Hi, I'd like us to do a coin-sized toy quadcopter, ready to fly, for kids and office desks. People buy these as gifts, so factory cost has to stay under $7 at 100,000 a year. It must sit in a 50 mm square with the blades turning, stand no taller than 25 mm and weigh under 10 g, so it can bump into people and furniture. I want 3.6 minutes of hover per charge from a single 3.7 V cell, and control out to 20 m indoors from our existing 2.4 GHz handset. It charges from our existing USB lead, which has a keyed two-pin plug at 1.27 mm pitch and gives 150 mA up to 4.2 V.

It will be treated like a toy. Someone will press it onto a table with a hand, say 30 N on the middle of the top, and push the power switch with 10 N. Kids must be able to tell front from back in a dim room. A parent has to be able to replace a lost propeller without tools and get the right one in the right place. Our repair desk must be able to swap a worn motor with normal bench tools.

We're a plastics moulder with a small electronics line and hand assembly. Two limits to plan around: our tools open in one direction only, with no slides, and we can't reliably fill housing walls under 1 mm, apart from short lips. Tell me plainly if any of this doesn't work out.

**Design reasoning**

**What a 10 g limit leaves for each rotor**

At the 10 g limit each of four rotors carries 2.5 g in hover. To stop a descent I want full thrust of about 1.4 times the weight. My mass budget is 2.8 g for motors, 3.0 g for the cell, 2.9 g for the shells and about 1.0 g for board, propellers, leads and pad: 9.7 g, or 2.4 g per rotor.

The other load cases come from hands: 30 N on the crown, 10 N on the switch, and the push of fitting a propeller.

**Four motors, no gears**

Brushless motors would last longer, but each needs a three-phase driver, which works against the $7 aim. A 4 by 12 mm brushed coreless motor needs one transistor.

Each rotor lifts 0.024 N through a 20.7 mm disc. The ideal power is 0.024^1.5 / √(2 × 1.2 × 0.000337) = 0.13 W. At roughly 38 % efficiency the shaft needs 0.34 W, which at 53,000 rpm is 0.062 mN m. I estimate the motor's rated torque at about 0.075 mN m, so it can drive the propeller directly if the supplier confirms that figure. Gears would add four pairs and their bearings for torque I don't need.

I estimate 3.1 g of thrust per rotor at 61,000 rpm, or 12.4 / 9.7 = 1.3 times the weight, a little less than I want. Torque rises with speed squared, to 0.082 mN m. That is above the rating, so full throttle is for short bursts.

The motors stand on a 22 mm square, which leaves 22 − 20.7 = 1.3 mm between discs. The 50 mm limit would allow 24.3 mm propellers with the same gap. They would save some hover power, but torque for the same thrust grows with diameter, and full throttle would need about 0.096 mN m. I keep the smaller disc.

Each diagonal pair turns the opposite way to the other, so their torques cancel.

**A cell that pays for its own weight**

The cell is 105 mAh, at most 13 by 14.5 by 9.8 mm. An 80 mAh cell, 7.5 mm high, would save 1 g in cell and shells. Four motors at an estimated 0.35 A, with 0.05 A for board and lights, would then draw 1.45 A, which gives 80 / 1,450 × 60 = 3.3 minutes. That is just short of the target, and a 90 mAh cell would only nearly cure it. Between the legs the cell can only grow downward, so the larger one makes bay and legs 2.3 mm longer. At 9.7 g, hover draws 1.4 × (9.7 / 8.7)^1.5 + 0.05 = 1.7 A, which gives 105 / 1,700 × 60 = 3.7 minutes if the cell yields all its charge, but full thrust is only 1.3 times the weight. Getting to 1.4 would take 0.082 × 1.4 × 9.7 / 12.4 = 0.09 mN m, a fifth above the motor's rating, so the controller keeps descents slower, and stopping them is to be tested.

Stalled motors could draw 4 × 1.2 = 4.8 A. The cell bears that for 5 s. Full throttle takes 4 × 0.6 + 0.05 = 2.45 A, so the controller limits current to 2.6 A, and it stops all four motors when a propeller is blocked.

**A board between two shells**

The airframe is a lower shell, a circuit board cut to the full X outline, and a canopy. A small central board would be cheaper, but the four lights at the tips would then need their own wires and joints. The full board carries the lights itself: blue in front, red behind, shining out through the latch loops. Black front and white rear propellers repeat the message.

Both shells are injection-moulded PC, parted at their rims. PC takes knocks and the bending of a snap latch. Main walls are 1.05 mm to suit our presses, which makes the shells nearly a third of the mass. Openings close steel on steel at 3°, so neither tool has a slide. The bay's two cooling windows run out through its lower edge for the same reason.

**Holding a motor without screws**

Each can drops into a leg and is gripped by four ribs, 3.96 mm across for a 4 mm can. The grip is light because PC can crack under lasting stress. A long plain press fit would need a bore closer than moulding draft allows.

A propeller may take 10 to 25 N to press on, and that force goes down the shaft. A bar 1.05 mm thick on the leg's 1.05 mm floor stands under the shaft's tip. Across the 2.5 mm slot, 25 × 2.5 / 4 over 1.05 × 2.1² / 6 gives 20 MPa, which PC takes easily. The canopy's roof over each can holds the motor when a propeller is pulled off.

**Latches that also set the pad**

Four hooks on the canopy snap into four loops on the lower shell. Screws would need bosses, mass and labour. Each catch is 0.35 mm deep with 0.1 mm of play. A 2 mm foam pad between cell and board is squeezed to 1.45 mm at closing, then lifts board and canopy through that play, so neither rattles.

The loops are the part I trust least. Posts 3.25 mm long and about 1.2 mm thick, rigidly rooted, would strain 1.5 × 1.2 × 0.35 / 3.25² = 6 %. That is high for PC. The posts therefore start lower on the legs and are 5.6 mm long and about 1.3 mm thick, for 1.5 × 1.3 × 0.35 / 5.6² = 2.2 %, though they hold the canopy less firmly. The bar, bracket and canopy will give a little too, but the first closing and any reopening need testing. Behind the posts the legs' walls stand upright for 3.7 mm, as both halves of the tool draw along them, so their release is to be tried with the first mouldings.

**Propellers that go on by hand**

The blades are PA6, which fills thin sections well. They are 0.24 mm thick at their edges. Clockwise and anticlockwise propellers have separate tools, each shot in black and white. Three lands in the bore measure 0.65 mm across for the 0.7 mm shaft. Two raised pips mark a clockwise propeller and one an anticlockwise one, with matching pips under each leg.

**Board, wires and bought parts**

The board is 0.8 mm FR4. Only 1 mm of ring remains round each motor hole, and the lights' tracks must pass there. Three pegs locate it and allow one orientation. The slide switch is rated at only 50 mA, so it controls a transistor that cuts the whole supply. The charge socket matches the USB lead. The antenna is a 29 mm wire, close to a quarter wave at 2.4 GHz, laid inside the canopy.

Motor leads rise through keyholes beside the cans and are soldered on top of the board. Plugs would add mass and cost.

**Assembly and repair**

Motors go into the lower shell first, then the cell. The finished board, pad attached, is lowered over them and sits 0.55 mm high on the unsqueezed pad. All leads are soldered from above, the cell's last. Bows in the cell leads take up the final travel as the canopy clicks down. Propellers go on last.

To change a motor, pull all four propellers, since their 2.5 mm hubs don't pass the canopy's 2 mm shaft holes. Then unclip the canopy, unsolder two leads and draw the can up through the board.

**Check against the brief**

- 50 mm square: met, 42.7 mm over the discs.
- 25 mm height: met, 23.1 mm to the hub tops.
- 10 g: to be weighed. The budget gives about 9.7 g.
- Bumping into people and furniture: not shown. The blades are unguarded and their tips move at about 57 m/s in hover, so contact with skin and eyes must be assessed, and knocks tried, before release. If the blades can hurt, they need guards, which aren't in the model.
- 3.6 minutes on one 3.7 V cell: not shown. The sum above gives 3.7 minutes from the full 105 mAh; 3.6 minutes takes 102 mAh, and at 1.7 A a cell gives less than its full charge before cut-off. That rests on estimated currents and leaves little to spare, so it must be timed in hover. If it falls short, the craft needs less mass or a cell with more charge in the same space.
- 20 m control: to be tested.
- Existing handset and charging lead: the radio band and plug pitch match; pairing and charging are to be tested.
- 30 N on the crown: to be tested. Treated as a clamped 14 mm disc, 1.05 mm thick, loaded over 6 mm, it sees 3 × 30 × 1.37 × 0.85 / (2π × 1.1) = 15 MPa. The rim notches at switch and socket are not covered by that sum. A flat palm meets the propeller hubs first, about 6 mm higher, so that case needs the same test.
- 10 N on the switch: to be tested. At the middle of the 1.1 mm of knob that stands out past the shell, 10 × 1.85 / (0.8 × 1.3² / 6) = 82 MPa at its root, or 107 MPa with the push at its tip, so the switch is ordered with a slider in PBT-GF30, which bears about 130 MPa.
- Front and back in the dark: met by the coloured lights.
- Propeller change: hand and place are marked; the force to fit and to pull is to be tested, as a pull of up to 25 N also loads the latches, which their long posts make softer.
- Motor change: access is there once all four propellers and the canopy are off; latch reopening is to be tested.
- One-way tools: met by moulding without slides.
- 100,000 a year: not shown. Ten hand-soldered motor and cell leads on each craft make a million joints a year, so bench hours and press time must be worked out.
- 1 mm walls: met in the main walls. A slimmer leg would leave only about 0.5 mm at the foot of each motor seat, so the leg widens there to a radius of 3.02 mm round the 1.97 mm seat: 3.02 − 1.97 = 1.05 mm. Its filling is to be tested.
- $7: not costed. Bought parts, mouldings and hand work must be priced before the tools are ordered. Brushed motors, slide-free tools, snap latches and soldered leads serve it.

design.py (build123d, millimetres) builds the pieces and their assembly, and ends with product, the parts list, where each made piece names the folder of its shop programs. Its other words: bodies: what moves as one, the first standing still; joins: how the copies of a body hold; joints: a tree, each at 0 in the pose drawn; holds_by: the pair that keeps a setting, or hand, or load; stops: copies that meet at the end of a range; cables: drawn only; order: each copy with the way it comes from, and how far; show: about six seconds of the product at work; yearly: how many are made in a year; spec: the ratings, loads, sizes and flows of such a product; drives: what moves each axis; balances: it walks, flies, swims or balances.

FILE: design.py
"""Ultra-micro quadcopter. The front (blue lights, black propellers) is +y."""

import functools
import math

from build123d import *


# Layout
SHAFT_SQUARE = 22
ARM = SHAFT_SQUARE / math.sqrt(2)
CORNERS = {"front right": 45, "front left": 135, "rear left": 225, "rear right": 315}
CLOCKWISE = ("front left", "rear right")
BLADE_ANGLE = {"front right": -42, "front left": 35, "rear left": -60, "rear right": 40}
DRAFT, SHUT_OFF = 1, 3  # on walls, and where the mould's steel closes on steel
SLOPE, SHUT_SLOPE = (math.tan(math.radians(angle)) for angle in (DRAFT, SHUT_OFF))
PLAY = 0.15  # over the switch, and round the motor in the board
LEAD_IN = 0.3  # at the mouths of bay and motor seats

# Outline that both shells and the board share
WAIST = 8
NOSE = 9.5
WAIST_FLAT, WAIST_BLEND = 4.4, 6
ARM_END = ARM - 2.2
ARM_HALF = 1.7
WALL = 1.05
POD_R = 3.15
BOARD_Z, BOARD_T = 12.4, 0.8
DECK_Z = BOARD_Z + BOARD_T

# Motor: 0412 brushed coreless, bought complete
MOTOR_D, MOTOR_L = 4, 12
MOTOR_Z = 6.0
MOTOR_TOP = MOTOR_Z + MOTOR_L
SHAFT_D, SHAFT_OUT = 0.7, 4
CAN_WALL, CAN_EDGE, CAN_NECK_D, CAN_NECK_L = 0.15, 0.25, 1.9, 1
TUBE_D, TUBE_BORE, TUBE_Z = 1.5, 1.2, 3
MAGNET_D, MAGNET_L = 2.7, 7.4
BUSH_L, BUSH_BORE = 1, 0.73
COIL_D, COIL_BORE, COIL_Z, COIL_L = 3.5, 2.9, 2.3, 9
COMMUTATOR_D, COMMUTATOR_Z, DISC_T = 1.2, 0.8, 0.6
END_CAP_D, END_CAP_T = 3.9, 0.4
END_CAP_H, END_CAP_RECESS = 1.1, 1.6
BRUSH, BRUSH_PRESS = (2.2, 0.08, 0.6), 0.02
LEAD_D, LEAD_EXIT, LEAD_HALF, LEAD_BEND, LEAD_HOLE = 0.4, -1.2, 0.35, 1.2, 0.5
LEAD_TUCK, LEAD_TUCK_Z, LEAD_LIE = -2.35, 9.1, 0.25  # along the can, and over the board

# Lower shell
BAY_Z, BAY_CORNER, BAY_Y = 0.1, 2.2, (NOSE - WAIST) / 2
BAY_EDGE = 1.3
DIMPLE_D, DIMPLE_DEPTH = 1.5, 0.1  # where the gate is spotted away, so that it stands on its feet
BAY_WINDOW_W, BAY_WINDOW_PITCH, BAY_WINDOW_TOP, BAY_WINDOW_IN = 2.2, 5.4, 4.6, WAIST - 1.5
ARM_Z, ARM_EDGE = 10.1, 1.15
FOOT_R, FOOT_EDGE, LEG_R, LEG_FLAT = 2.4, 0.3, 3.02, 1.7  # the leg widens upward, to a full wall round the seat's foot
BOWL_Z, BOWL_TOP, BOWL_R = 6.0, 7.8, 3.1
LEG_SLOT_W, LEG_SLOT_TOP, LEG_BACK_TOP = 2.5, 7.5, 8.0
LEG_FLOOR_Z, LEG_FLOOR_R = 3.9, 1.9
SEAT_FOOT_R, SEAT_MOUTH_R = 1.97, 2.12  # the seat is tapered and clears the can; only its straight ribs grip
RIB_GRIP, RIB_CREST, RIB_ROOT = 0.04, 0.04, 0.3  # sharp ribs, 0.04 tight on the 4 mm motor can, tuned at the mould trial
RIB_TOP, RIB_LEAD, RIB_ANGLES = 10.9, 0.8, (60, 120, 240, 300)
ANVIL_BACK = -0.45  # a bar under the end cap's middle takes the push of fitting a propeller
WIRE_SLOT_W, WIRE_SLOT_END, WIRE_SLOT_CORNER = 1.9, 4.2, 0.4
PEG_D, PEG_AT, PEG_TIP, PEG_PLAY = 1.05, (-5.75, 0.85), 0.35, 0.05
PEG_CORNERS = ("front left", "rear left", "rear right")  # three pegs, so that the board goes on one way only

PIP_D, PIP_H, PIP_PITCH, PIP_RADIUS = 0.7, 0.25, 1, 3.3  # each leg has as many under its floor

# Latch: a loop on each lower pod, a hook on each upper one
LOOP_IN, LOOP_W = 3.55, 5.1
LOOP_T = WALL
LOOP_WINDOW_W, LOOP_ROOT, LOOP_CORNER, BRACKET_IN = 2.7, 8.7, 0.4, 1.2
LOOP_LEAD_T, LOOP_LEAD_H, LOOP_ROOT_R = 0.4, 0.6, 0.25
HOOK_W, HOOK_T, HOOK_CATCH, HOOK_CORNER, HOOK_LEAD = 2.4, 1, 0.35, 0.2, (0.25, 0.4)
CATCH_SLOPE, CATCH_PLAY = math.tan(math.radians(15)), 0.1  # the cell's pad takes up the play, and holds board and canopy against the bars
CATCH_Z = DECK_Z + HOOK_T + CATCH_PLAY
LOOP_Z, LOOP_TOP = LOOP_ROOT - WALL, CATCH_Z + WALL
LIGHT_SILL = 11.4

# Canopy. A row: height, arm's end, arm's half width, waist (one, or front, left, rear, right), half flat, blend
SKIRT_ROWS = [
    (DECK_Z, ARM_END, ARM_HALF, (NOSE, WAIST, WAIST, WAIST), WAIST_FLAT, WAIST_BLEND),
    (14.3, ARM_END, 1.52, (8.9, 7.7, 7.7, 7.7), 4.2, WAIST_BLEND),
    (15.0, ARM_END, 1.25, (7.85, 7.25, 7.25, 7.25), 3.85, WAIST_BLEND),
    (15.4, ARM_END, 0.65, (6.8, 6.6, 6.6, 6.6), 3.45, WAIST_BLEND),
]
CROWN_ROW = (16.7, 6.4, 0.2, (4.4, 2.9, 2.2, 2.9), 0.5, 1.5)
CROWN_TOP, CROWN_R = 16.65, 100
ROOM_ROWS = [
    (DECK_Z, ARM - 3.5, 0.6, (8.45, 6.9, 6.9, 6.9), 4.1, WAIST_BLEND),
    (14.1, ARM - 3.5, 0.45, (7.35, 6.6, 6.6, 6.6), 3.85, WAIST_BLEND),
    (14.4, ARM - 3.5, 0.25, (6.45, 6.15, 6.15, 6.15), 3.4, WAIST_BLEND),
    (15.3, 5.4, 0.2, (4, 2.9, 2.3, 2.9), 0.5, 1.5),
]
CAP_R = 3.05
CAP_TOP = 19.1
CAP_EDGE, CAP_HOLE, CAP_BLEND = 0.9, 2, 0.5
CAP_SEAT_D, CAP_SEAT_Z, CAP_THROAT_R, CAP_ROOF_Z = 4.06, 16.3, 2.08, MOTOR_TOP + 0.05
CAP_WINDOW_W, CAP_WINDOW_Z, CAP_WINDOW_IN = 2.3, 16.5, 1.6
RELIEF, RELIEF_H, RELIEF_LEAN = ((-7.6, 3.7), (-3.4, 2), (0, 1.6)), 0.8, 20  # over an arm's leads, solder joints, driver and peg
NOTCH_PLAY, NOTCH_CORNER = 0.25, 0.8  # beside switch and socket
COLLAR_T, COLLAR_Z = 1, 13.85  # a collar inside stiffens the socket's notch

# Propeller. A station: radius, width, rise from trailing to leading edge, camber, thickness
HUB_D, HUB_L, HUB_Z, HUB_DOME = 2.5, 3.7, 19.4, 1
# Three lands, formed by a ground core pin, are 0.05 tight on the 0.7 mm motor shaft: 10 to 25 N to push on or pull off
HUB_LAND, HUB_MOUTH = 0.025, 0.2
HUB_DEPTH = MOTOR_TOP + SHAFT_OUT - HUB_Z
PROP_D, BLADE_Z, BLADE_EDGE = 20.7, 1.4, 0.24
BLADE = [
    (0.7, 1.8, 0.95, 0.08, 0.6),
    (1.8, 2.15, 1.05, 0.12, 0.58),
    (3.2, 2.85, 1.15, 0.16, 0.56),
    (4.6, 3.35, 1.2, 0.18, 0.55),
    (6.0, 3.5, 1.1, 0.2, 0.55),
    (7.5, 3.25, 0.9, 0.18, 0.54),
    (8.8, 2.65, 0.65, 0.13, 0.5),
    (9.8, 1.95, 0.42, 0.07, 0.4),
    (10.2, 1.35, 0.28, 0.04, 0.33),
    (PROP_D / 2, 0.7, 0.14, 0.02, 0.28),
]

# Board and what is soldered to it
BOARD_TIP, BOARD_TIP_W, BOARD_BLEND = 3.35, 2.6, 0.5
BOARD_HOLE = MOTOR_D + 2 * PLAY
KEYHOLE_END, KEYHOLE_W, KEYHOLE_CORNER = 3.35, 1.3, 0.5  # a motor's leads come up beside its can
MOTOR_PAD_AT, MOTOR_PAD_HALF, MOTOR_PAD = -4.35, 0.45, (1.3, 0.65)  # lands on the top
CELL_PAD_HALF, CELL_PAD_HOLE = 4, 1
ANTENNA_AT, ANTENNA_LAP, ANTENNA_Z, ANTENNA_RUN = (-3.5, 6.9), 0.5, 14.45, 4.6  # from the far end of a land on the top
LED_AT, LED, LED_LENS_R, LED_PAD_HALF = 2.7, (0.5, 1.6, 0.6), 0.5, 0.55  # side-view chip, size 1606
SWITCH_X, SWITCH, SWITCH_PLAY = 2.25 - WAIST, (2.7, 6.7, 1.4), 0.05
SWITCH_TRAVEL, KNOB, KNOB_Z, SLIDER = 1.5, (2, 1.3, 0.8), 0.3, (1.9, 3.6, 0.8)
SWITCH_PINS, SWITCH_PIN = (-2.25, 0.75, 2.25), (0.6, 0.4, 0.15)
SWITCH_TAB, SWITCH_TAB_PITCH = (0.5, 1.1, 0.15), (2.2, 6.7)  # the case's four solder tabs
SOCKET_AT, SOCKET = (1.3, 8), (3.2, 3.4, 1.8)
SOCKET_PITCH, SOCKET_MOUTH, SOCKET_DEPTH, SOCKET_KEY = 1.27, 0.6, 2.6, 0.4  # for the charging lead's keyed 1.27 mm two-pin plug
SOCKET_PIN, SOCKET_LEG_Y, SOCKET_LEG_L, SOCKET_HOLE = 0.4, -1.1, 0.7, 0.65  # the legs end inside the board

# Cell and pad
CELL_Z = BAY_Z + WALL
CELL_W, CELL_L, CELL_H, CELL_EDGE = 13, 14.5, 9.8, 1  # its largest size when new, 1.8 cm3; the bay is at least 0.25 wider on each side
HEAD_W, HEAD_L, HEAD_H, HEAD_EDGE = 10, 1, 5, 0.4
CELL_LEAD_D, CELL_LEAD_BEND, CELL_LEAD_Y = 0.7, 3, BAY_Y - (CELL_L - HEAD_L) / 2  # stranded, 30 AWG
# Open-cell foam covers the pouch and lies on bare board. It is squeezed to 1.45 as the latches close, then to 1.55, and to 0.77 once the cell has swollen by 8 %
PAD_W, PAD_L, PAD_T, PAD_CORNER, PAD_Y = 12, 12.5, 2, 1, BAY_Y + HEAD_L / 2

UP, DOWN = (0, 0, 1), (0, 0, -1)
ON_FLOOR = (Align.CENTER, Align.CENTER, Align.MIN)
OUTWARD = (Align.MIN, Align.CENTER, Align.MIN)
UPRIGHT = (Align.CENTER, Align.MIN)


def pod_place(corner, z=0):
    """A pod's frame: its origin on the motor's axis, +x outward along the arm."""
    return Rot(0, 0, CORNERS[corner]) * Pos(ARM, 0, z)


POD_PLACES = [pod_place(corner) for corner in CORNERS]


def on_pods(part):
    return [place * part for place in POD_PLACES]


def star(z, end, half, waist, flat, blend):
    """The X outline at height z: four tapering arms between four hollow sides."""
    waists = waist if isinstance(waist, tuple) else (waist,) * 4
    points, hollows = [], []
    for angle, side in zip(CORNERS.values(), waists):
        hollows += [Vector(side, way * flat).rotate(Axis.Z, angle + 45) for way in (-1, 1)]
        points += [Vector(end, way * half).rotate(Axis.Z, angle) for way in (-1, 1)] + hollows[-2:]
    with BuildSketch(Plane.XY.offset(z)) as outline:
        Polygon(*points, align=None)
        fillet([v for v in outline.vertices() if any((Vector(v) - h).length < 1e-4 for h in hollows)], blend)
    return outline.sketch


def plan():
    return star(0, *SKIRT_ROWS[0][1:])


def below_rim(sketch, bottom, angle=DRAFT):
    """A sketch on the lower shell's rim, drawn down to that height with draft."""
    with BuildPart() as part:
        extrude(Pos(0, 0, bottom) * sketch, BOARD_Z - bottom, dir=UP)
        draft(part.faces().sort_by(Axis.Z)[1:-1], Plane.XY.offset(BOARD_Z), -angle)
    return part.part


def pip(height):
    with BuildPart() as part:
        Cone(PIP_D / 2, PIP_D / 3, height, align=ON_FLOOR)
    return part.part


# ---------------------------------------------------------------- lower shell


def bay_plan(inset, z=0):
    with BuildSketch(Plane.XY.offset(z)) as outline, Locations((0, BAY_Y)):
        RectangleRounded(2 * (WAIST - inset), WAIST + NOSE - 2 * inset, BAY_CORNER - inset)
    return outline.sketch


def tub(inset):
    """Bay and arms as one solid, so far inside the skin."""
    with BuildSketch() as arm_plan:
        add(plan())
        if inset:
            offset(amount=-inset, kind=Kind.INTERSECTION)
    with BuildPart() as arms:
        add(below_rim(arm_plan.sketch, ARM_Z + inset))
        sides = [e for e in arms.edges().group_by(Axis.Z)[0] if math.hypot(e.center().X, e.center().Y) < ARM_END - 1]
        fillet(sides, ARM_EDGE - inset)
    with BuildPart() as part:
        add(below_rim(bay_plan(inset), BAY_Z + inset))
        fillet(part.edges().group_by(Axis.Z)[0], BAY_EDGE - inset)
        add(arms.part)
    return part.part


def anvil():
    with BuildPart() as part:
        with BuildSketch(Plane.XZ), Locations((ANVIL_BACK + WALL / 2, LEG_FLOOR_Z + WALL)):
            Trapezoid(WALL, MOTOR_Z - LEG_FLOOR_Z - WALL, 90 - DRAFT, align=UPRIGHT)
        extrude(amount=SEAT_MOUTH_R, both=True)
    return part.part


def leg():
    """A lower pod: a bowl on two feet, which a floor ties together."""
    with BuildPart() as part:
        with BuildSketch(Plane.XZ) as section:
            with BuildLine():
                Polyline((BOWL_R, BOWL_TOP), (POD_R, LOOP_ROOT), (POD_R, BOARD_Z), (0, BOARD_Z), (0, 0), (FOOT_R, 0), (LEG_R, BOWL_Z))
                Spline((LEG_R, BOWL_Z), (BOWL_R, BOWL_TOP), tangents=[(0.03, 1), (0.03, 1)])
            make_face()
            fillet(section.vertices().group_by(Axis.Y)[0].sort_by(Axis.X)[-1], FOOT_EDGE)
        revolve(axis=Axis.Z)
        with BuildSketch(Plane.YZ):
            Trapezoid(LEG_SLOT_W, LEG_SLOT_TOP, 90 - DRAFT, align=UPRIGHT)
        extrude(amount=POD_R, both=True, mode=Mode.SUBTRACT)
        with Locations((0, 0, LEG_FLOOR_Z)):
            Cylinder(LEG_FLOOR_R, WALL, align=ON_FLOOR)
        add(anvil())
        with BuildSketch(Plane.XZ):
            for way, top in ((1, LEG_SLOT_TOP), (-1, LEG_BACK_TOP)):
                corners = [(LEG_FLAT - SLOPE * LEG_SLOT_TOP, 0), (POD_R, 0), (POD_R, top), (LEG_FLAT + SLOPE * (top - LEG_SLOT_TOP), top)]
                Polygon(*[(way * x, z) for x, z in corners][::way], align=None)
        extrude(amount=POD_R, both=True, mode=Mode.SUBTRACT)
    return part.part


def loop_back(z):
    """The loop's inner face leans at the shut-off angle."""
    return LOOP_IN + (z - CATCH_Z) * SHUT_SLOPE, z


def loop_front(z):
    """Its outer face leans away from the parting, both ways."""
    return LOOP_IN + LOOP_T + (CATCH_Z - max(z, BOARD_Z)) * SHUT_SLOPE - max(BOARD_Z - z, 0) * SLOPE, z


def loop_plate():
    """The latch loop before its window is cut: a plate with a lead-in, on a bracket."""
    with BuildPart() as part:
        with BuildSketch(Plane.XZ) as section:
            Polygon((BRACKET_IN, LOOP_Z), *map(loop_front, (LOOP_Z, BOARD_Z, LOOP_TOP)), (LOOP_IN + LOOP_LEAD_T, LOOP_TOP),
                    *map(loop_back, (LOOP_TOP - LOOP_LEAD_H, LOOP_ROOT)), (BRACKET_IN, LOOP_ROOT), align=None)
            fillet(section.vertices().group_by(Axis.Y)[1].sort_by(Axis.X)[-1], LOOP_ROOT_R)
            fillet(section.vertices().group_by(Axis.Y)[0].sort_by(Axis.X)[-1], LOOP_ROOT - LOOP_Z)
        extrude(amount=LOOP_W / 2, both=True)
        with BuildSketch(Plane.XZ), Locations((POD_R + LOOP_ROOT_R, LOOP_ROOT + LOOP_ROOT_R)):  # the fillet between bracket and pod
            Rectangle(LOOP_ROOT_R, LOOP_ROOT_R, align=Align.MAX)
            Circle(LOOP_ROOT_R, mode=Mode.SUBTRACT)
        revolve(axis=Axis.Z)
        with BuildSketch(Plane.YZ) as front:
            with Locations((0, BOARD_Z)):
                Trapezoid(LOOP_W, LOOP_TOP - BOARD_Z, 90 - DRAFT, align=UPRIGHT)
                Trapezoid(LOOP_W, BOARD_Z, 90 - DRAFT, align=UPRIGHT, rotation=180)
            fillet(front.vertices().group_by(Axis.Y)[-1], LOOP_CORNER)
        extrude(amount=2 * LOOP_IN, mode=Mode.INTERSECT)
    return part.part


def under_catch(z):
    """All that lies under the sloping catch face, which passes the loop's inner face at that height."""
    with BuildPart() as part:
        with BuildSketch(Plane.XZ):
            Polygon((0, 0), (2 * LOOP_IN, 0), (2 * LOOP_IN, z - LOOP_IN * CATCH_SLOPE), (0, z + LOOP_IN * CATCH_SLOPE), align=None)
        extrude(amount=LOOP_W, both=True)
    return part.part


def loop_window():
    with BuildPart() as part:
        with BuildSketch(Plane.YZ):
            Trapezoid(LOOP_WINDOW_W + 2 * CATCH_Z * SLOPE, 2 * CATCH_Z, 90 - DRAFT, align=UPRIGHT)
        extrude(amount=2 * LOOP_IN)
        add(under_catch(CATCH_Z), mode=Mode.INTERSECT)
    return part.part


def loop():
    """The latch loop: two springy posts and a bar, on two brackets."""
    with BuildPart() as part:
        add(loop_plate())
        add(loop_window(), mode=Mode.SUBTRACT)
    return part.part


def crush_rib():
    """A V-shaped rib in the motor's seat, which runs out at the top as a lead-in."""
    crest, root = (MOTOR_D - RIB_GRIP) / 2, SEAT_MOUTH_R + RIB_CREST
    with BuildPart() as part:
        with BuildSketch(Plane.XY.offset(MOTOR_Z - RIB_LEAD)):
            Polygon((crest, -RIB_CREST / 2), (root, -RIB_ROOT / 2), (root, RIB_ROOT / 2), (crest, RIB_CREST / 2), align=None)
        extrude(amount=RIB_TOP - MOTOR_Z + RIB_LEAD)
        with BuildSketch(Plane.XZ):
            Polygon((crest, RIB_TOP - RIB_LEAD), (root, RIB_TOP), (crest, RIB_TOP), align=None)
        extrude(amount=RIB_ROOT, both=True, mode=Mode.SUBTRACT)
    return part.part


def leg_room():
    """Motor seat with four ribs, two ledges and the anvil between them, the leads' slot and the light's notch."""
    floor, throat = LEG_FLOOR_Z + WALL, SEAT_FOOT_R + (LEG_BACK_TOP - MOTOR_Z) * SHUT_SLOPE
    with BuildSketch() as slot:
        RectangleRounded(WIRE_SLOT_END, WIRE_SLOT_W, WIRE_SLOT_CORNER, align=(Align.MAX, Align.CENTER))
    with BuildPart() as part:
        with BuildSketch(Plane.XZ):
            Polygon((0, floor), (LEG_FLOOR_R, floor), (SEAT_FOOT_R, MOTOR_Z), (throat, LEG_BACK_TOP), (SEAT_MOUTH_R, BOARD_Z - LEAD_IN),
                    (SEAT_MOUTH_R + LEAD_IN, BOARD_Z), (0, BOARD_Z), align=None)
        revolve(axis=Axis.Z)
        with Locations(*[Rot(0, 0, angle) for angle in RIB_ANGLES]):
            add(crush_rib(), mode=Mode.SUBTRACT)
        with BuildSketch(Plane.YZ):
            with GridLocations(LEG_SLOT_W + 1, 0, 2, 1):
                Trapezoid(1, MOTOR_Z, 90 - DRAFT, align=UPRIGHT)
        extrude(amount=POD_R, both=True, mode=Mode.SUBTRACT)
        add(anvil(), mode=Mode.SUBTRACT)
        add(below_rim(slot.sketch, LEG_BACK_TOP, SHUT_OFF))
        with Locations((0, 0, LIGHT_SILL)):
            Box(BOARD_TIP, LOOP_WINDOW_W, BOARD_Z - LIGHT_SILL, align=OUTWARD)
    return part.part


def peg():
    """A pointed peg for the board, on a boss that joins the arm's wall."""
    with BuildPart() as part:
        with BuildSketch(Plane.XY.offset(ARM_Z + WALL)), Locations((PEG_AT[0], PEG_AT[1] + LEAD_IN)):
            SlotCenterToCenter(2 * LEAD_IN, PEG_D + PEG_PLAY, rotation=90)
        extrude(amount=BOARD_Z - ARM_Z - WALL, taper=DRAFT)
        with Locations((*PEG_AT, BOARD_Z)):
            Cylinder(PEG_D / 2, BOARD_T + PEG_TIP, align=ON_FLOOR)
        chamfer(part.edges().sort_by(Axis.Z)[-1], LEAD_IN)
    return part.part


def bay_windows():
    """Two cooling windows, open to the bay's lower edge so that the mould needs no slide."""
    with BuildPart() as part:
        with BuildSketch():
            with Locations((0, -BAY_WINDOW_IN)), GridLocations(BAY_WINDOW_PITCH, 0, 2, 1):
                Rectangle(BAY_WINDOW_W + BAY_WINDOW_TOP * SHUT_SLOPE, 2, align=(Align.CENTER, Align.MAX))
        extrude(amount=BAY_WINDOW_TOP, taper=SHUT_OFF)
    return part.part


@functools.cache
def lower_room():
    with BuildPart() as part:
        add(tub(WALL))
        loft([bay_plan(WALL + LEAD_IN, BOARD_Z - 3 * LEAD_IN), bay_plan(WALL - LEAD_IN, BOARD_Z)])
        add(on_pods(leg_room()))
    return part.part


@functools.cache
def lower_moulding():
    with BuildPart() as part:
        add(tub(0))
        add(on_pods(leg()))
        add(on_pods(loop()))
        add(lower_room(), mode=Mode.SUBTRACT)
        add(bay_windows(), mode=Mode.SUBTRACT)
        with Locations(*[pod_place(corner) for corner in PEG_CORNERS]):
            add(peg())
        for corner in CORNERS:
            with Locations(pod_place(corner, LEG_FLOOR_Z) * Rot(180, 0, 0)), GridLocations(PIP_PITCH, 0, 2 if corner in CLOCKWISE else 1, 1):
                add(pip(PIP_H))
    return part.part


@functools.cache
def make_lower_shell():
    with BuildPart() as part:
        add(lower_moulding())
        with Locations((0, 0, BAY_Z)):
            Cylinder(DIMPLE_D / 2, DIMPLE_DEPTH, align=ON_FLOOR, mode=Mode.SUBTRACT)
    return part.part


# --------------------------------------------------------------------- canopy


def cap():
    """An upper pod."""
    with BuildPart() as part:
        with BuildSketch(Plane.XZ) as section:
            Polygon((0, DECK_Z), (POD_R, DECK_Z), (CAP_R, CAP_TOP), (0, CAP_TOP), align=None)
            fillet(section.vertices().group_by(Axis.Y)[-1].sort_by(Axis.X)[-1], CAP_EDGE)
        revolve(axis=Axis.Z)
    return part.part


def hook():
    with BuildPart() as part:
        with BuildSketch(Plane.XY.offset(DECK_Z)) as outline:
            Rectangle(LOOP_IN + HOOK_CATCH + HOOK_T * SHUT_SLOPE, HOOK_W, align=(Align.MIN, Align.CENTER))
            fillet(outline.vertices().group_by(Axis.X)[-1], HOOK_CORNER)
        extrude(amount=2 * HOOK_T, taper=SHUT_OFF)
        add(under_catch(DECK_Z + HOOK_T), mode=Mode.INTERSECT)
    return part.part


def hook_lead():
    """The bevel under a hook, which pushes the loop's bar aside."""
    tip, (back, up) = LOOP_IN + HOOK_CATCH, HOOK_LEAD
    with BuildPart() as part:
        with BuildSketch(Plane.XZ):
            Polygon((tip - back, DECK_Z), (tip + back, DECK_Z), (tip + back, DECK_Z + 2 * up), align=None)
        extrude(amount=HOOK_W, both=True)
    return part.part


def cap_room():
    """A funnel that leads the motor's can into its seat under the roof, and a relief along the arm."""
    seat = CAP_SEAT_D / 2
    with BuildPart() as part:
        with BuildSketch(Plane.XZ):
            Polygon((0, DECK_Z), (CAP_THROAT_R + LEAD_IN, DECK_Z), (CAP_THROAT_R, DECK_Z + LEAD_IN), (seat, CAP_SEAT_Z),
                    (seat, CAP_ROOF_Z), (0, CAP_ROOF_Z), align=None)
        revolve(axis=Axis.Z)
        for x, width in RELIEF:
            with BuildSketch(Plane.YZ.offset(x)), Locations((0, DECK_Z)):
                Trapezoid(width, RELIEF_H, 90 - RELIEF_LEAN, align=UPRIGHT)
        loft(ruled=True)
    return part.part


def cap_openings():
    """The shaft's hole and the two round-bottomed cooling windows, whose backs lean at the shut-off angle."""
    with BuildPart() as part:
        with BuildSketch(Plane.XZ):
            with Locations((0, CAP_TOP)):
                SlotOverall(2 * (CAP_TOP - CAP_WINDOW_Z), CAP_WINDOW_W, rotation=90)
        extrude(amount=POD_R, both=True)
        with BuildSketch(Plane.YZ), Locations((0, CAP_WINDOW_Z)):
            Trapezoid(2 * (CAP_WINDOW_IN + (CAP_TOP - CAP_WINDOW_Z) * SHUT_SLOPE), POD_R * 2, 90 - SHUT_OFF, align=UPRIGHT)
        extrude(amount=POD_R, both=True, mode=Mode.SUBTRACT)
        with Locations((0, 0, CAP_ROOF_Z)):
            Cylinder(CAP_HOLE / 2, 2 * WALL, align=ON_FLOOR)
    return part.part


def arm_meets_pod(edge):
    ends = [Vector((edge @ t).X, (edge @ t).Y) for t in (0, 0.5, 1)]
    on_pod = any(all(CAP_R < (end - place.position).length < POD_R + 0.01 for end in ends) for place in POD_PLACES)
    return on_pod and DECK_Z + 0.1 < (edge @ 0.5).Z < CAP_SEAT_Z


@functools.cache
def canopy_skin():
    """A rounded skirt, four facets that rise to the star-shaped crown, and the pods, which blend into the arms."""
    with BuildPart() as part:
        loft([star(*row) for row in SKIRT_ROWS])
        loft([star(*SKIRT_ROWS[-1]), star(*CROWN_ROW)], ruled=True)
        with Locations((0, 0, CROWN_TOP - CROWN_R)):
            Sphere(CROWN_R, rotation=(90, 90, 0), mode=Mode.INTERSECT)
        add(on_pods(cap()))
        fillet(part.edges().filter_by(arm_meets_pod), CAP_BLEND)
        add(on_pods(hook()))
        add(on_pods(cap_openings()), mode=Mode.SUBTRACT)
    return part.part


def round_socket(margin, z):
    with BuildSketch(Plane.XY.offset(z)) as outline, Locations(SOCKET_AT):
        RectangleRounded(SOCKET[0] + 2 * margin, SOCKET[1] + 2 * margin, NOTCH_PLAY + margin)
    return outline.sketch


@functools.cache
def canopy_room():
    with BuildPart() as part:
        loft([star(*row) for row in ROOM_ROWS], ruled=True)
        extrude(round_socket(NOTCH_PLAY + COLLAR_T, COLLAR_Z), CROWN_TOP - COLLAR_Z, taper=-DRAFT, mode=Mode.SUBTRACT)
        add(on_pods(cap_room()))
    return part.part


def canopy_notches():
    """Notches in the rim for the switch, its tabs and the charge socket, and the hooks' bevels."""
    with BuildPart() as part:
        add(on_pods(hook_lead()))
        with BuildSketch(Plane.YZ.offset(SWITCH_X)) as arch, Locations((0, DECK_Z)):
            Rectangle(SWITCH[1] + 2 * NOTCH_PLAY, SWITCH[2] + PLAY, align=UPRIGHT)
            fillet(arch.vertices().group_by(Axis.Y)[-1], NOTCH_CORNER / 2)
        extrude(amount=SWITCH[0] / 2 + NOTCH_PLAY, both=True)
        with BuildSketch(Plane.XY.offset(DECK_Z)), Locations((SWITCH_X - SWITCH[0] / 4, 0)):
            RectangleRounded(2 * SWITCH[0], SWITCH[1] + 2 * NOTCH_PLAY, NOTCH_CORNER, align=(Align.MAX, Align.CENTER))
        extrude(amount=CROWN_TOP - DECK_Z)
        with Locations((SWITCH_X, 0, DECK_Z)):
            Box(*(pitch + size + 2 * NOTCH_PLAY for pitch, size in zip(SWITCH_TAB_PITCH, SWITCH_TAB)), SWITCH_TAB[2] + NOTCH_PLAY, align=ON_FLOOR)
        extrude(round_socket(NOTCH_PLAY, DECK_Z), CROWN_TOP - DECK_Z)
    return part.part


@functools.cache
def make_canopy():
    with BuildPart() as part:
        add(canopy_skin())
        add(canopy_room(), mode=Mode.SUBTRACT)
        add(canopy_notches(), mode=Mode.SUBTRACT)
    return part.part


# ------------------------------------------------------------------ propeller


def blade_section(radius, width, rise, camber, thick):
    """A cambered section; the leading edge is the high one, at +y."""
    edge = BLADE_EDGE / 2
    with BuildSketch(Plane.YZ.offset(radius)) as section:
        with BuildLine():
            back, face = [Bezier((-width / 2, BLADE_Z - rise / 2 + way * edge), (0, BLADE_Z + 2 * camber + way * (thick - edge)),
                                 (width / 2, BLADE_Z + rise / 2 + way * edge)) for way in (1, -1)]
            Line(back @ 0, face @ 0)
            Line(back @ 1, face @ 1)
        make_face()
    return section.sketch


def hub_bore():
    with BuildPart() as part:
        with BuildSketch():
            Circle(SHAFT_D / 2)
            RegularPolygon(SHAFT_D / 2 - HUB_LAND, 3, major_radius=False, mode=Mode.INTERSECT)
        extrude(amount=HUB_DEPTH)
        Cone(SHAFT_D / 2 + HUB_MOUTH, SHAFT_D / 2 - 2 * HUB_LAND, 2 * HUB_MOUTH, align=ON_FLOOR)
    return part.part


def propeller(pips):
    """An anticlockwise propeller; both blades carry the pips, for balance."""
    camber, thick = BLADE[2][3:]
    with BuildPart() as blade:
        loft([blade_section(*station) for station in BLADE])
        with Locations(*[(PIP_RADIUS + k * PIP_PITCH, 0, BLADE_Z + camber) for k in range(pips)]):
            add(pip(thick / 2 + PIP_H))
    with BuildPart() as part:
        with PolarLocations(0, 2):
            add(blade.part)
        with BuildSketch(Plane.YZ) as hub:
            Rectangle(HUB_D / 2, HUB_L, align=Align.MIN)
            fillet(hub.vertices().group_by(Axis.Y)[-1].sort_by(Axis.X)[-1], HUB_DOME)
        revolve(axis=Axis.Z)
        add(hub_bore(), mode=Mode.SUBTRACT)
    return part.part


@functools.cache
def make_propeller_ccw():
    return propeller(pips=1)


@functools.cache
def make_propeller_cw():
    with BuildPart() as part:
        add(propeller(pips=2))
        mirror(about=Plane.XZ, mode=Mode.REPLACE)
    return part.part


# -------------------------------------------------------------- board and pad


def pod_point(corner, out, across, z=0):
    return tuple((pod_place(corner) * Pos(out, across, z)).position)


MOTOR_PADS = {corner: [pod_point(corner, MOTOR_PAD_AT, way * MOTOR_PAD_HALF)[:2] for way in (1, -1)] for corner in CORNERS}
CELL_PADS = [(way * CELL_PAD_HALF, CELL_LEAD_Y) for way in (-1, 1)]
PEG_HOLES = [pod_point(corner, *PEG_AT)[:2] for corner in PEG_CORNERS]
SOCKET_PADS = [(SOCKET_AT[0] + way * SOCKET_PITCH / 2, SOCKET_AT[1] + SOCKET_LEG_Y) for way in (1, -1)]


@functools.cache
def board_outline():
    """The X, with a ring round each motor, a keyhole for its leads and a tip that carries the light."""
    with BuildSketch() as outline:
        add(plan())
        with Locations(*POD_PLACES):
            Circle(POD_R)
            Rectangle(BOARD_TIP, BOARD_TIP_W, align=(Align.MIN, Align.CENTER))
        on_ring = lambda v: any(abs((Vector(v) - place.position).length - POD_R) < 1e-4 for place in POD_PLACES)
        fillet(outline.vertices().filter_by(on_ring), BOARD_BLEND)
        with Locations(*POD_PLACES):
            Circle(BOARD_HOLE / 2, mode=Mode.SUBTRACT)
            RectangleRounded(KEYHOLE_END, KEYHOLE_W, KEYHOLE_CORNER, align=(Align.MAX, Align.CENTER), mode=Mode.SUBTRACT)
    return outline.sketch


def make_flight_board():
    with BuildPart() as part:
        extrude(board_outline(), BOARD_T)
        for spots, hole in ((PEG_HOLES, PEG_D + PEG_PLAY), (CELL_PADS, CELL_PAD_HOLE), (SOCKET_PADS, SOCKET_HOLE)):
            with Locations(*spots):
                Hole(hole / 2)
    return part.part


def make_cell_pad():
    with BuildPart() as part:
        with BuildSketch():
            RectangleRounded(PAD_W, PAD_L, PAD_CORNER)
        extrude(amount=PAD_T)
    return part.part


# ------------------------------------- bought: the motor, from its end cap up


def sleeve(outer, bore, z, length):
    with BuildPart() as part:
        with BuildSketch(Plane.XY.offset(z)):
            Circle(outer / 2)
            Circle(bore / 2, mode=Mode.SUBTRACT)
        extrude(amount=length)
    return part.part


def make_motor_can():
    """The drawn can, with the bearing tube in its neck."""
    with BuildPart() as part:
        with Locations((0, 0, END_CAP_T)):
            Cylinder(MOTOR_D / 2, MOTOR_L - END_CAP_T, align=ON_FLOOR)
        fillet(part.edges().group_by(Axis.Z)[-1], CAN_EDGE)
        Cylinder(MOTOR_D / 2 - CAN_WALL, MOTOR_L - CAN_WALL, align=ON_FLOOR, mode=Mode.SUBTRACT)
        add(sleeve(CAN_NECK_D, TUBE_D, MOTOR_L - CAN_NECK_L, CAN_NECK_L))
        add(sleeve(TUBE_D, TUBE_BORE, TUBE_Z, MOTOR_L - TUBE_Z))
        Hole(TUBE_BORE / 2)
    return part.part


def make_motor_magnet():
    return sleeve(MAGNET_D, TUBE_D, TUBE_Z, MAGNET_L)


def make_motor_bush():
    return sleeve(TUBE_BORE, BUSH_BORE, 0, BUSH_L)


def make_motor_end_cap():
    """The cap takes the shaft's tip and carries the two brushes."""
    with BuildPart() as part:
        Cylinder(END_CAP_D / 2, END_CAP_T, align=ON_FLOOR)
        add(sleeve(MOTOR_D - 2 * CAN_WALL, END_CAP_RECESS, END_CAP_T, END_CAP_H - END_CAP_T))
        with Locations((0, 0, END_CAP_H)), GridLocations(0, COMMUTATOR_D + BRUSH[1] - 2 * BRUSH_PRESS, 1, 2):
            Box(*BRUSH, align=ON_FLOOR)
        with Locations((LEAD_EXIT, 0)), GridLocations(0, 2 * LEAD_HALF, 1, 2):
            Cylinder(LEAD_HOLE / 2, END_CAP_T, align=ON_FLOOR, mode=Mode.SUBTRACT)
    return part.part


def make_motor_shaft():
    """The shaft with its commutator and the disc that carries the coil."""
    with BuildPart() as part:
        with Locations((0, 0, END_CAP_T)):
            Cylinder(SHAFT_D / 2, MOTOR_L + SHAFT_OUT - END_CAP_T, align=ON_FLOOR)
        chamfer(part.edges().filter_by(GeomType.CIRCLE), SHAFT_D / 7)
        add(sleeve(COMMUTATOR_D, SHAFT_D, COMMUTATOR_Z, COIL_Z - COMMUTATOR_Z))
        add(sleeve(COIL_BORE, SHAFT_D, COIL_Z, DISC_T))
    return part.part


def make_motor_coil():
    return sleeve(COIL_D, COIL_BORE, COIL_Z, COIL_L)


# ------------------------------------ bought: cell, switch, socket and lights


def make_cell():
    with BuildPart() as part:
        with Locations((0, HEAD_L / 2)):
            Box(CELL_W, CELL_L - HEAD_L, CELL_H, align=ON_FLOOR)
        fillet(part.edges(), CELL_EDGE)
    return part.part


def make_cell_head():
    """The pouch's seal, tabs and protection module, folded against its end and wrapped in polyimide tape."""
    with BuildPart() as part:
        with Locations((0, -CELL_L / 2)):
            Box(HEAD_W, HEAD_L, HEAD_H, align=(Align.CENTER, Align.MIN, Align.MIN))
        fillet(part.faces().sort_by(Axis.Y)[0].edges(), HEAD_EDGE)
    return part.part


def make_switch_case():
    with BuildPart() as part:
        Box(*SWITCH, align=ON_FLOOR)
        with Locations(*[(SWITCH[0] / 2, y) for y in SWITCH_PINS]):
            Box(*SWITCH_PIN, align=OUTWARD)
        with GridLocations(*SWITCH_TAB_PITCH, 2, 2):
            Box(*SWITCH_TAB, align=ON_FLOOR)
        with Locations((0, 0, KNOB_Z - SWITCH_PLAY)):
            Box(SLIDER[0] + 2 * SWITCH_PLAY, SLIDER[1] + SWITCH_TRAVEL, SLIDER[2] + 2 * SWITCH_PLAY, align=ON_FLOOR, mode=Mode.SUBTRACT)
            Box(SWITCH[0], KNOB[1] + SWITCH_TRAVEL + 2 * SWITCH_PLAY, KNOB[2] + 2 * SWITCH_PLAY,
                align=(Align.MAX, Align.CENTER, Align.MIN), mode=Mode.SUBTRACT)
    return part.part


def make_switch_slider():
    with BuildPart() as part:
        Box(*SLIDER, align=ON_FLOOR)
        Box(SWITCH[0] / 2 + KNOB[0], *KNOB[1:], align=(Align.MAX, Align.CENTER, Align.MIN))
        fillet(part.edges().filter_by(Axis.Z).group_by(Axis.X)[0], KNOB[1] / 5)
    return part.part


def make_charge_socket():
    with BuildPart() as part:
        Box(*SOCKET, align=ON_FLOOR)
        with BuildSketch(Plane.XZ.offset(-SOCKET[1] / 2)):
            with Locations((0, SOCKET[2] / 2)), GridLocations(SOCKET_PITCH, 0, 2, 1):
                Rectangle(SOCKET_MOUTH, SOCKET_MOUTH)
            Rectangle(SOCKET_KEY, SOCKET_KEY, align=UPRIGHT)
        extrude(amount=SOCKET_DEPTH, mode=Mode.SUBTRACT)
        with Locations((0, SOCKET_LEG_Y, -SOCKET_LEG_L)), GridLocations(SOCKET_PITCH, 0, 2, 1):
            Cylinder(SOCKET_PIN / 2, SOCKET_LEG_L, align=ON_FLOOR)
    return part.part


def make_led():
    """Its lens looks outward through the latch loop."""
    with BuildPart() as part:
        Box(*LED, align=ON_FLOOR)
        with Locations((LED[0] / 2, 0)):
            Cylinder(LED_LENS_R, LED[2], align=ON_FLOOR)
    return part.part


# --------------------------------------------------------------------- wiring


def cable(d, colour, stops):
    return {"d": d, "finish": f"{colour} plastic", "through": [["frame", list(at), list(way)] for at, way in stops]}


def motor_lead(corner, way, colour):
    """Out of the end cap, round a loop at the leg's back, up beside the can through the board's keyhole, and down onto its land."""
    inward = tuple(Vector(-1, 0).rotate(Axis.Z, CORNERS[corner]))
    bend_z, rise, lie = MOTOR_Z + END_CAP_T / 2, LEAD_EXIT - 2 * LEAD_BEND, DECK_Z + LEAD_LIE
    stops = [(LEAD_EXIT, LEAD_HALF, bend_z, DOWN), (LEAD_EXIT - LEAD_BEND, LEAD_HALF, bend_z - LEAD_BEND, inward),
             (rise, LEAD_HALF, bend_z, UP), *[(LEAD_TUCK, LEAD_HALF, z, UP) for z in (LEAD_TUCK_Z, lie - LEAD_BEND)],
             (LEAD_TUCK - LEAD_BEND, LEAD_HALF, lie, inward), (MOTOR_PAD_AT, MOTOR_PAD_HALF, DECK_Z + LEAD_D / 2, inward)]
    return cable(LEAD_D, colour, [(pod_point(corner, out, way * across, z), heading) for out, across, z, heading in stops])


def cell_lead(pad, colour):
    """A stranded lead with a tinned tip. It leaves along the cell's head and rises in a bow, which gives as the pad is squeezed."""
    (x, y), way, lie = pad, math.copysign(1, pad[0]), CELL_Z + HEAD_H + CELL_LEAD_D / 2
    return cable(CELL_LEAD_D, colour, [((x - way * CELL_LEAD_BEND, y, lie), (way, 0, 0)), *[((x, y, z), UP) for z in (lie + CELL_LEAD_BEND, DECK_Z)]])


def antenna():
    """A quarter wave of wire, 29 mm, laid round the inside of the canopy."""
    (x, y), z, run, bend, back = ANTENNA_AT, ANTENNA_Z, ANTENNA_RUN, LEAD_BEND, (0, -1, 0)
    end = y + ANTENNA_LAP
    return cable(LEAD_D, "white", [((x, end, DECK_Z + LEAD_D / 2), back), ((x, end - 2 * bend, z), back), ((x, bend - run, z), back),
                                   ((x + bend, -run, z), (1, 0, 0)), ((run - bend, -run, z), (1, 0, 0)), ((run, bend - run, z), (0, 1, 0)),
                                   ((run, run + bend / 2, z), (0, 1, 0))])

if __name__ == "__main__":
    motors = [pod_place(corner, MOTOR_Z) for corner in CORNERS]
    hubs = {corner: Pos(pod_place(corner, HUB_Z).position) * Rot(0, 0, BLADE_ANGLE[corner]) for corner in CORNERS}
    lights = [pod_place(corner, BOARD_Z - LED[2]) * Pos(LED_AT, 0) for corner in CORNERS]
    can, magnet, bush, end_cap = make_motor_can(), make_motor_magnet(), make_motor_bush(), make_motor_end_cap()
    shaft, coil, led = make_motor_shaft(), make_motor_coil(), make_led()
    assembly = Compound(children=[
        Location() * make_lower_shell(),  # Lower shell-1
        Location() * make_canopy(),  # Canopy-1
        Pos(0, 0, BOARD_Z) * make_flight_board(),  # Flight board-1
        Pos(0, PAD_Y, BOARD_Z - PAD_T) * make_cell_pad(),  # Cell pad-1
        Pos(0, BAY_Y, CELL_Z) * make_cell(),  # Cell-1
        Pos(0, BAY_Y, CELL_Z) * make_cell_head(),  # Cell head-1
        Pos(SWITCH_X, 0, DECK_Z) * make_switch_case(),  # Switch case-1
        Pos(SWITCH_X, -SWITCH_TRAVEL / 2, DECK_Z + KNOB_Z) * make_switch_slider(),  # Switch slider-1
        Pos(*SOCKET_AT, DECK_Z) * make_charge_socket(),  # Charge socket-1
        *[place * led for place in lights[:2]],  # Blue LED
        *[place * led for place in lights[2:]],  # Red LED
        *[place * can for place in motors],  # Motor can
        *[place * magnet for place in motors],  # Motor magnet
        *[place * Pos(0, 0, z) * bush for z in (TUBE_Z, MOTOR_L - BUSH_L) for place in motors],  # Motor bush
        *[place * end_cap for place in motors],  # Motor end cap
        *[place * shaft for place in motors],  # Motor shaft
        *[place * coil for place in motors],  # Motor coil
        hubs["front right"] * make_propeller_ccw(),  # Black propeller CCW-1
        hubs["front left"] * make_propeller_cw(),  # Black propeller CW-1
        hubs["rear left"] * make_propeller_ccw(),  # White propeller CCW-1
        hubs["rear right"] * make_propeller_cw(),  # White propeller CW-1
    ])

MOTOR = "coreless brushed motor 0412, 3.7 V, 0.55 A loaded, 1.2 A stalled"  # two are built for each sense and run that way only
BATTERY = "lithium-polymer pouch cell 3.7 V 105 mAh 30C, 60C for 5 s, with protection circuit (2.8 to 4.25 V, 6 A)"
SLIDE_SWITCH = "slide switch MSK-12C02 without pegs, slider in PBT-GF30, 12 V 50 mA"
NUMBER = {corner: k + 1 for k, corner in enumerate(CORNERS)}
PROPELLER = dict(zip(CORNERS, ("Black propeller CCW-1", "Black propeller CW-1", "White propeller CCW-1", "White propeller CW-1")))
LIGHTS = ["Blue LED-1", "Blue LED-2", "Red LED-1", "Red LED-2"]
STATOR = {c: [f"Motor can-{k}", f"Motor magnet-{k}", f"Motor bush-{k}", f"Motor bush-{k + 4}", f"Motor end cap-{k}"] for c, k in NUMBER.items()}
ROTOR = {c: [f"Motor shaft-{k}", f"Motor coil-{k}"] for c, k in NUMBER.items()}
# The motor's figures are estimates. It gives its rated torque at 70000 rpm; the top speed is that under a light load.
# With these blades it hovers near 53000 rpm on 0.062 mN m. Full throttle is held to 61000 rpm, where it lifts 3.1 g: 1.3 times the weight in all, so U1 keeps descents slow.
TOP_RPM, RATED_NM, STALL_NM = 84000, 0.000075, 0.0002


def flight(*legs):
    turned, steps = dict.fromkeys(CORNERS, 0), []
    for seconds, turns in legs:
        turned = {corner: turned[corner] + round(360 * n) for corner, n in zip(CORNERS, turns)}
        steps.append({"move": {f"{corner} rotor": angle for corner, angle in turned.items()}, "seconds": seconds, "steady": True})
    return steps


product = {
    "name": "Ultra-micro quadcopter",
    "yearly": 100000,
    "pieces": {
        "Lower shell": {"folder": "lower_shell", "material": "PC", "finish": "white plastic"},
        "Canopy": {"folder": "canopy", "material": "PC", "finish": "#55b02e plastic"},
        "Black propeller CW": {"folder": "propeller_cw", "material": "PA6", "finish": "black plastic"},
        "White propeller CW": {"folder": "propeller_cw", "material": "PA6", "finish": "white plastic"},
        "Black propeller CCW": {"folder": "propeller_ccw", "material": "PA6", "finish": "black plastic"},
        "White propeller CCW": {"folder": "propeller_ccw", "material": "PA6", "finish": "white plastic"},
        "Flight board": {"folder": "flight_board", "material": "FR4", "finish": "black plastic"},
        "Cell pad": {"folder": "cell_pad", "material": "foam", "finish": "black foam"},
        "Motor can": {"bought": MOTOR, "material": "steel", "finish": "nickel", "grams": 0.24},
        "Motor magnet": {"bought": MOTOR, "material": "neodymium magnet", "finish": "nickel", "grams": 0.22},
        "Motor bush": {"bought": MOTOR, "material": "sintered bronze", "finish": "bronze", "grams": 0.005},
        "Motor end cap": {"bought": MOTOR, "material": "PBT-GF30", "finish": "black plastic", "grams": 0.02},
        "Motor shaft": {"bought": MOTOR, "material": "stainless steel 420", "finish": "stainless steel", "grams": 0.055},
        "Motor coil": {"bought": MOTOR, "material": "copper", "finish": "copper", "grams": 0.15},
        "Cell": {"bought": BATTERY, "finish": "aluminium", "grams": 2.8},
        "Cell head": {"bought": BATTERY, "finish": "#c9a208 plastic", "grams": 0.2},
        "Switch case": {"bought": SLIDE_SWITCH, "finish": "nickel", "grams": 0.07},
        "Switch slider": {"bought": SLIDE_SWITCH, "finish": "black plastic", "grams": 0.01},
        "Charge socket": {"bought": "keyed two-pin socket, 1.27 mm pitch, right angle, 1 A", "finish": "black plastic", "grams": 0.06},
        "Blue LED": {"bought": "side-view chip LED 1606 blue 20 mA", "finish": "#3060ff plastic", "grams": 0.001},
        "Red LED": {"bought": "side-view chip LED 1606 red 20 mA", "finish": "#ff2030 plastic", "grams": 0.001},
    },
    "bodies": {"frame": [], **{f"{c} rotor": [*ROTOR[c], PROPELLER[c]] for c in CORNERS}, "slider": ["Switch slider-1"]},
    "joins": [
        ["Canopy-1", "Lower shell-1", "snap"],
        *[[STATOR[c][0], "Lower shell-1", "press"] for c in CORNERS],
        *[[PROPELLER[c], ROTOR[c][0], "press"] for c in CORNERS],
        *[[copy, "Flight board-1", "solder"] for copy in ("Switch case-1", "Charge socket-1", *LIGHTS)],
        # The pad is self-adhesive on both faces, and peels off the bare board when the cell is changed
        ["Cell pad-1", "Flight board-1", "glue"],
        ["Cell-1", "Cell pad-1", "glue"],
    ],
    "joints": [
        *[{"name": f"{c} rotor", "type": "hinge", "on": "frame", "moves": f"{c} rotor", "at": pod_point(c, 0, 0, MOTOR_TOP),
           "axis": DOWN if c in CLOCKWISE else UP} for c in CORNERS],
        {"name": "power switch", "type": "slide", "on": "frame", "moves": "slider", "at": [SWITCH_X, 0, DECK_Z + SWITCH[2] / 2],
         "axis": [0, 1, 0], "range": [0, SWITCH_TRAVEL], "holds_by": ["Switch case-1", "Switch slider-1"]},
    ],
    "stops": [{"joint": "power switch", "at": end, "between": ["Switch slider-1", "Switch case-1"]} for end in (0, SWITCH_TRAVEL)],
    "drives": [{"joint": f"{c} rotor", "by": [STATOR[c][0], ROTOR[c][0]], "rated": RATED_NM, "peak": STALL_NM, "speed": 6 * TOP_RPM} for c in CORNERS],
    "balances": True,
    # VBAT: the cell behind its protection module, 3.7 V, 3.1 A steadily and 6 A for 5 s, by two 0.7 mm leads to BT1; it returns through the shunt R15.
    # CHARGE: socket J1 feeds VBAT through the 500 mA fuse F1. The charger (150 mA, to 4.2 V) is in the USB lead, a separate item.
    # VSW: VBAT behind the high-side MOSFET Q5, which the slide switch SW1 opens and shuts; it feeds all else, so the switch cuts the drives.
    # +2V8: regulator U4, 30 mA, for controller U1, radio U2 and the six-axis sensor U3. U1 stops the motors when its divider shows a low cell.
    # Motors M1 to M4: 0.6 A each at full throttle from VSW, low-side MOSFETs Q1 to Q4 (CSD13380F3, 3.6 A), two 0.4 mm leads each to lands on the top.
    # U1 reads the shunt, ramps the motors up and holds the cell to 2.6 A. A blocked propeller draws twice what its throttle should: U1 then stops all four.
    # Four stalled motors, 4.8 A, stay under the cell's trip; copper, Q5 and the shunt bear that current.
    # Lights D5 to D8: 4 to 5 mA each from VSW, sunk by U1, by tracks round the motor holes. Antenna: one wire on the top land AE1.
    "cables": [
        *[motor_lead(c, way, colour) for c in CORNERS for way, colour in zip((1, -1), ("red", "blue") if c in CLOCKWISE else ("white", "black"))],
        *map(cell_lead, CELL_PADS, ("red", "black")),
        antenna(),
    ],
    # Motors and cell go in one by one, their leads standing up; the board is lowered over them, and all leads are soldered from above, the cell's last.
    # The board then still stands high on its pad: the leads' bows take up its last way down as the canopy closes.
    # A worn motor pulls out through the board once its two leads are unsoldered. The leads have no plugs, for weight.
    "order": [
        {"put": ["Lower shell-1"]},
        *[{"put": STATOR[c] + ROTOR[c], "from": UP, "travel": 10} for c in CORNERS],
        {"put": ["Cell-1", "Cell head-1"], "from": UP, "travel": 20},
        {"group": "electronics", "steps": [
            {"put": ["Flight board-1"]},
            {"put": LIGHTS, "from": DOWN, "travel": 3},
            {"put": ["Switch case-1", "Switch slider-1"], "from": UP, "travel": 3},
            {"put": ["Charge socket-1"], "from": UP, "travel": 4},
            {"put": ["Cell pad-1"], "from": DOWN, "travel": 4},
        ]},
        {"put": ["@electronics"], "from": UP, "travel": 14},
        {"put": ["Canopy-1"], "from": UP, "travel": 12},
        {"put": list(PROPELLER.values()), "from": UP, "travel": 6},
    ],
    "show": [
        {"move": {"power switch": SWITCH_TRAVEL}, "seconds": 0.3},
        {"move": {"power switch": 0}, "seconds": 0.3},
        {"light": True, "seconds": 0.4},
        *flight((1, (1.2, 1.2, 1.2, 1.2)), (1.5, (4.9, 4.9, 4.9, 4.9)), (1, (2.3, 2.3, 3.8, 3.8)), (1, (2.3, 3.8, 3.8, 2.3)), (1, (3.8, 2.3, 3.8, 2.3))),
    ],
    "spec": {"grams": 9.7, "size": [None, None, 23], "volts": 3.7, "run_hours": 0.06,
             # A hand that presses it onto the table, and a finger on the switch
             "loads": [{"on": "Canopy-1", "newtons": 30, "way": DOWN, "at": [0, 0, CROWN_TOP]}, {"joint": "power switch", "newtons": 10}]},
}
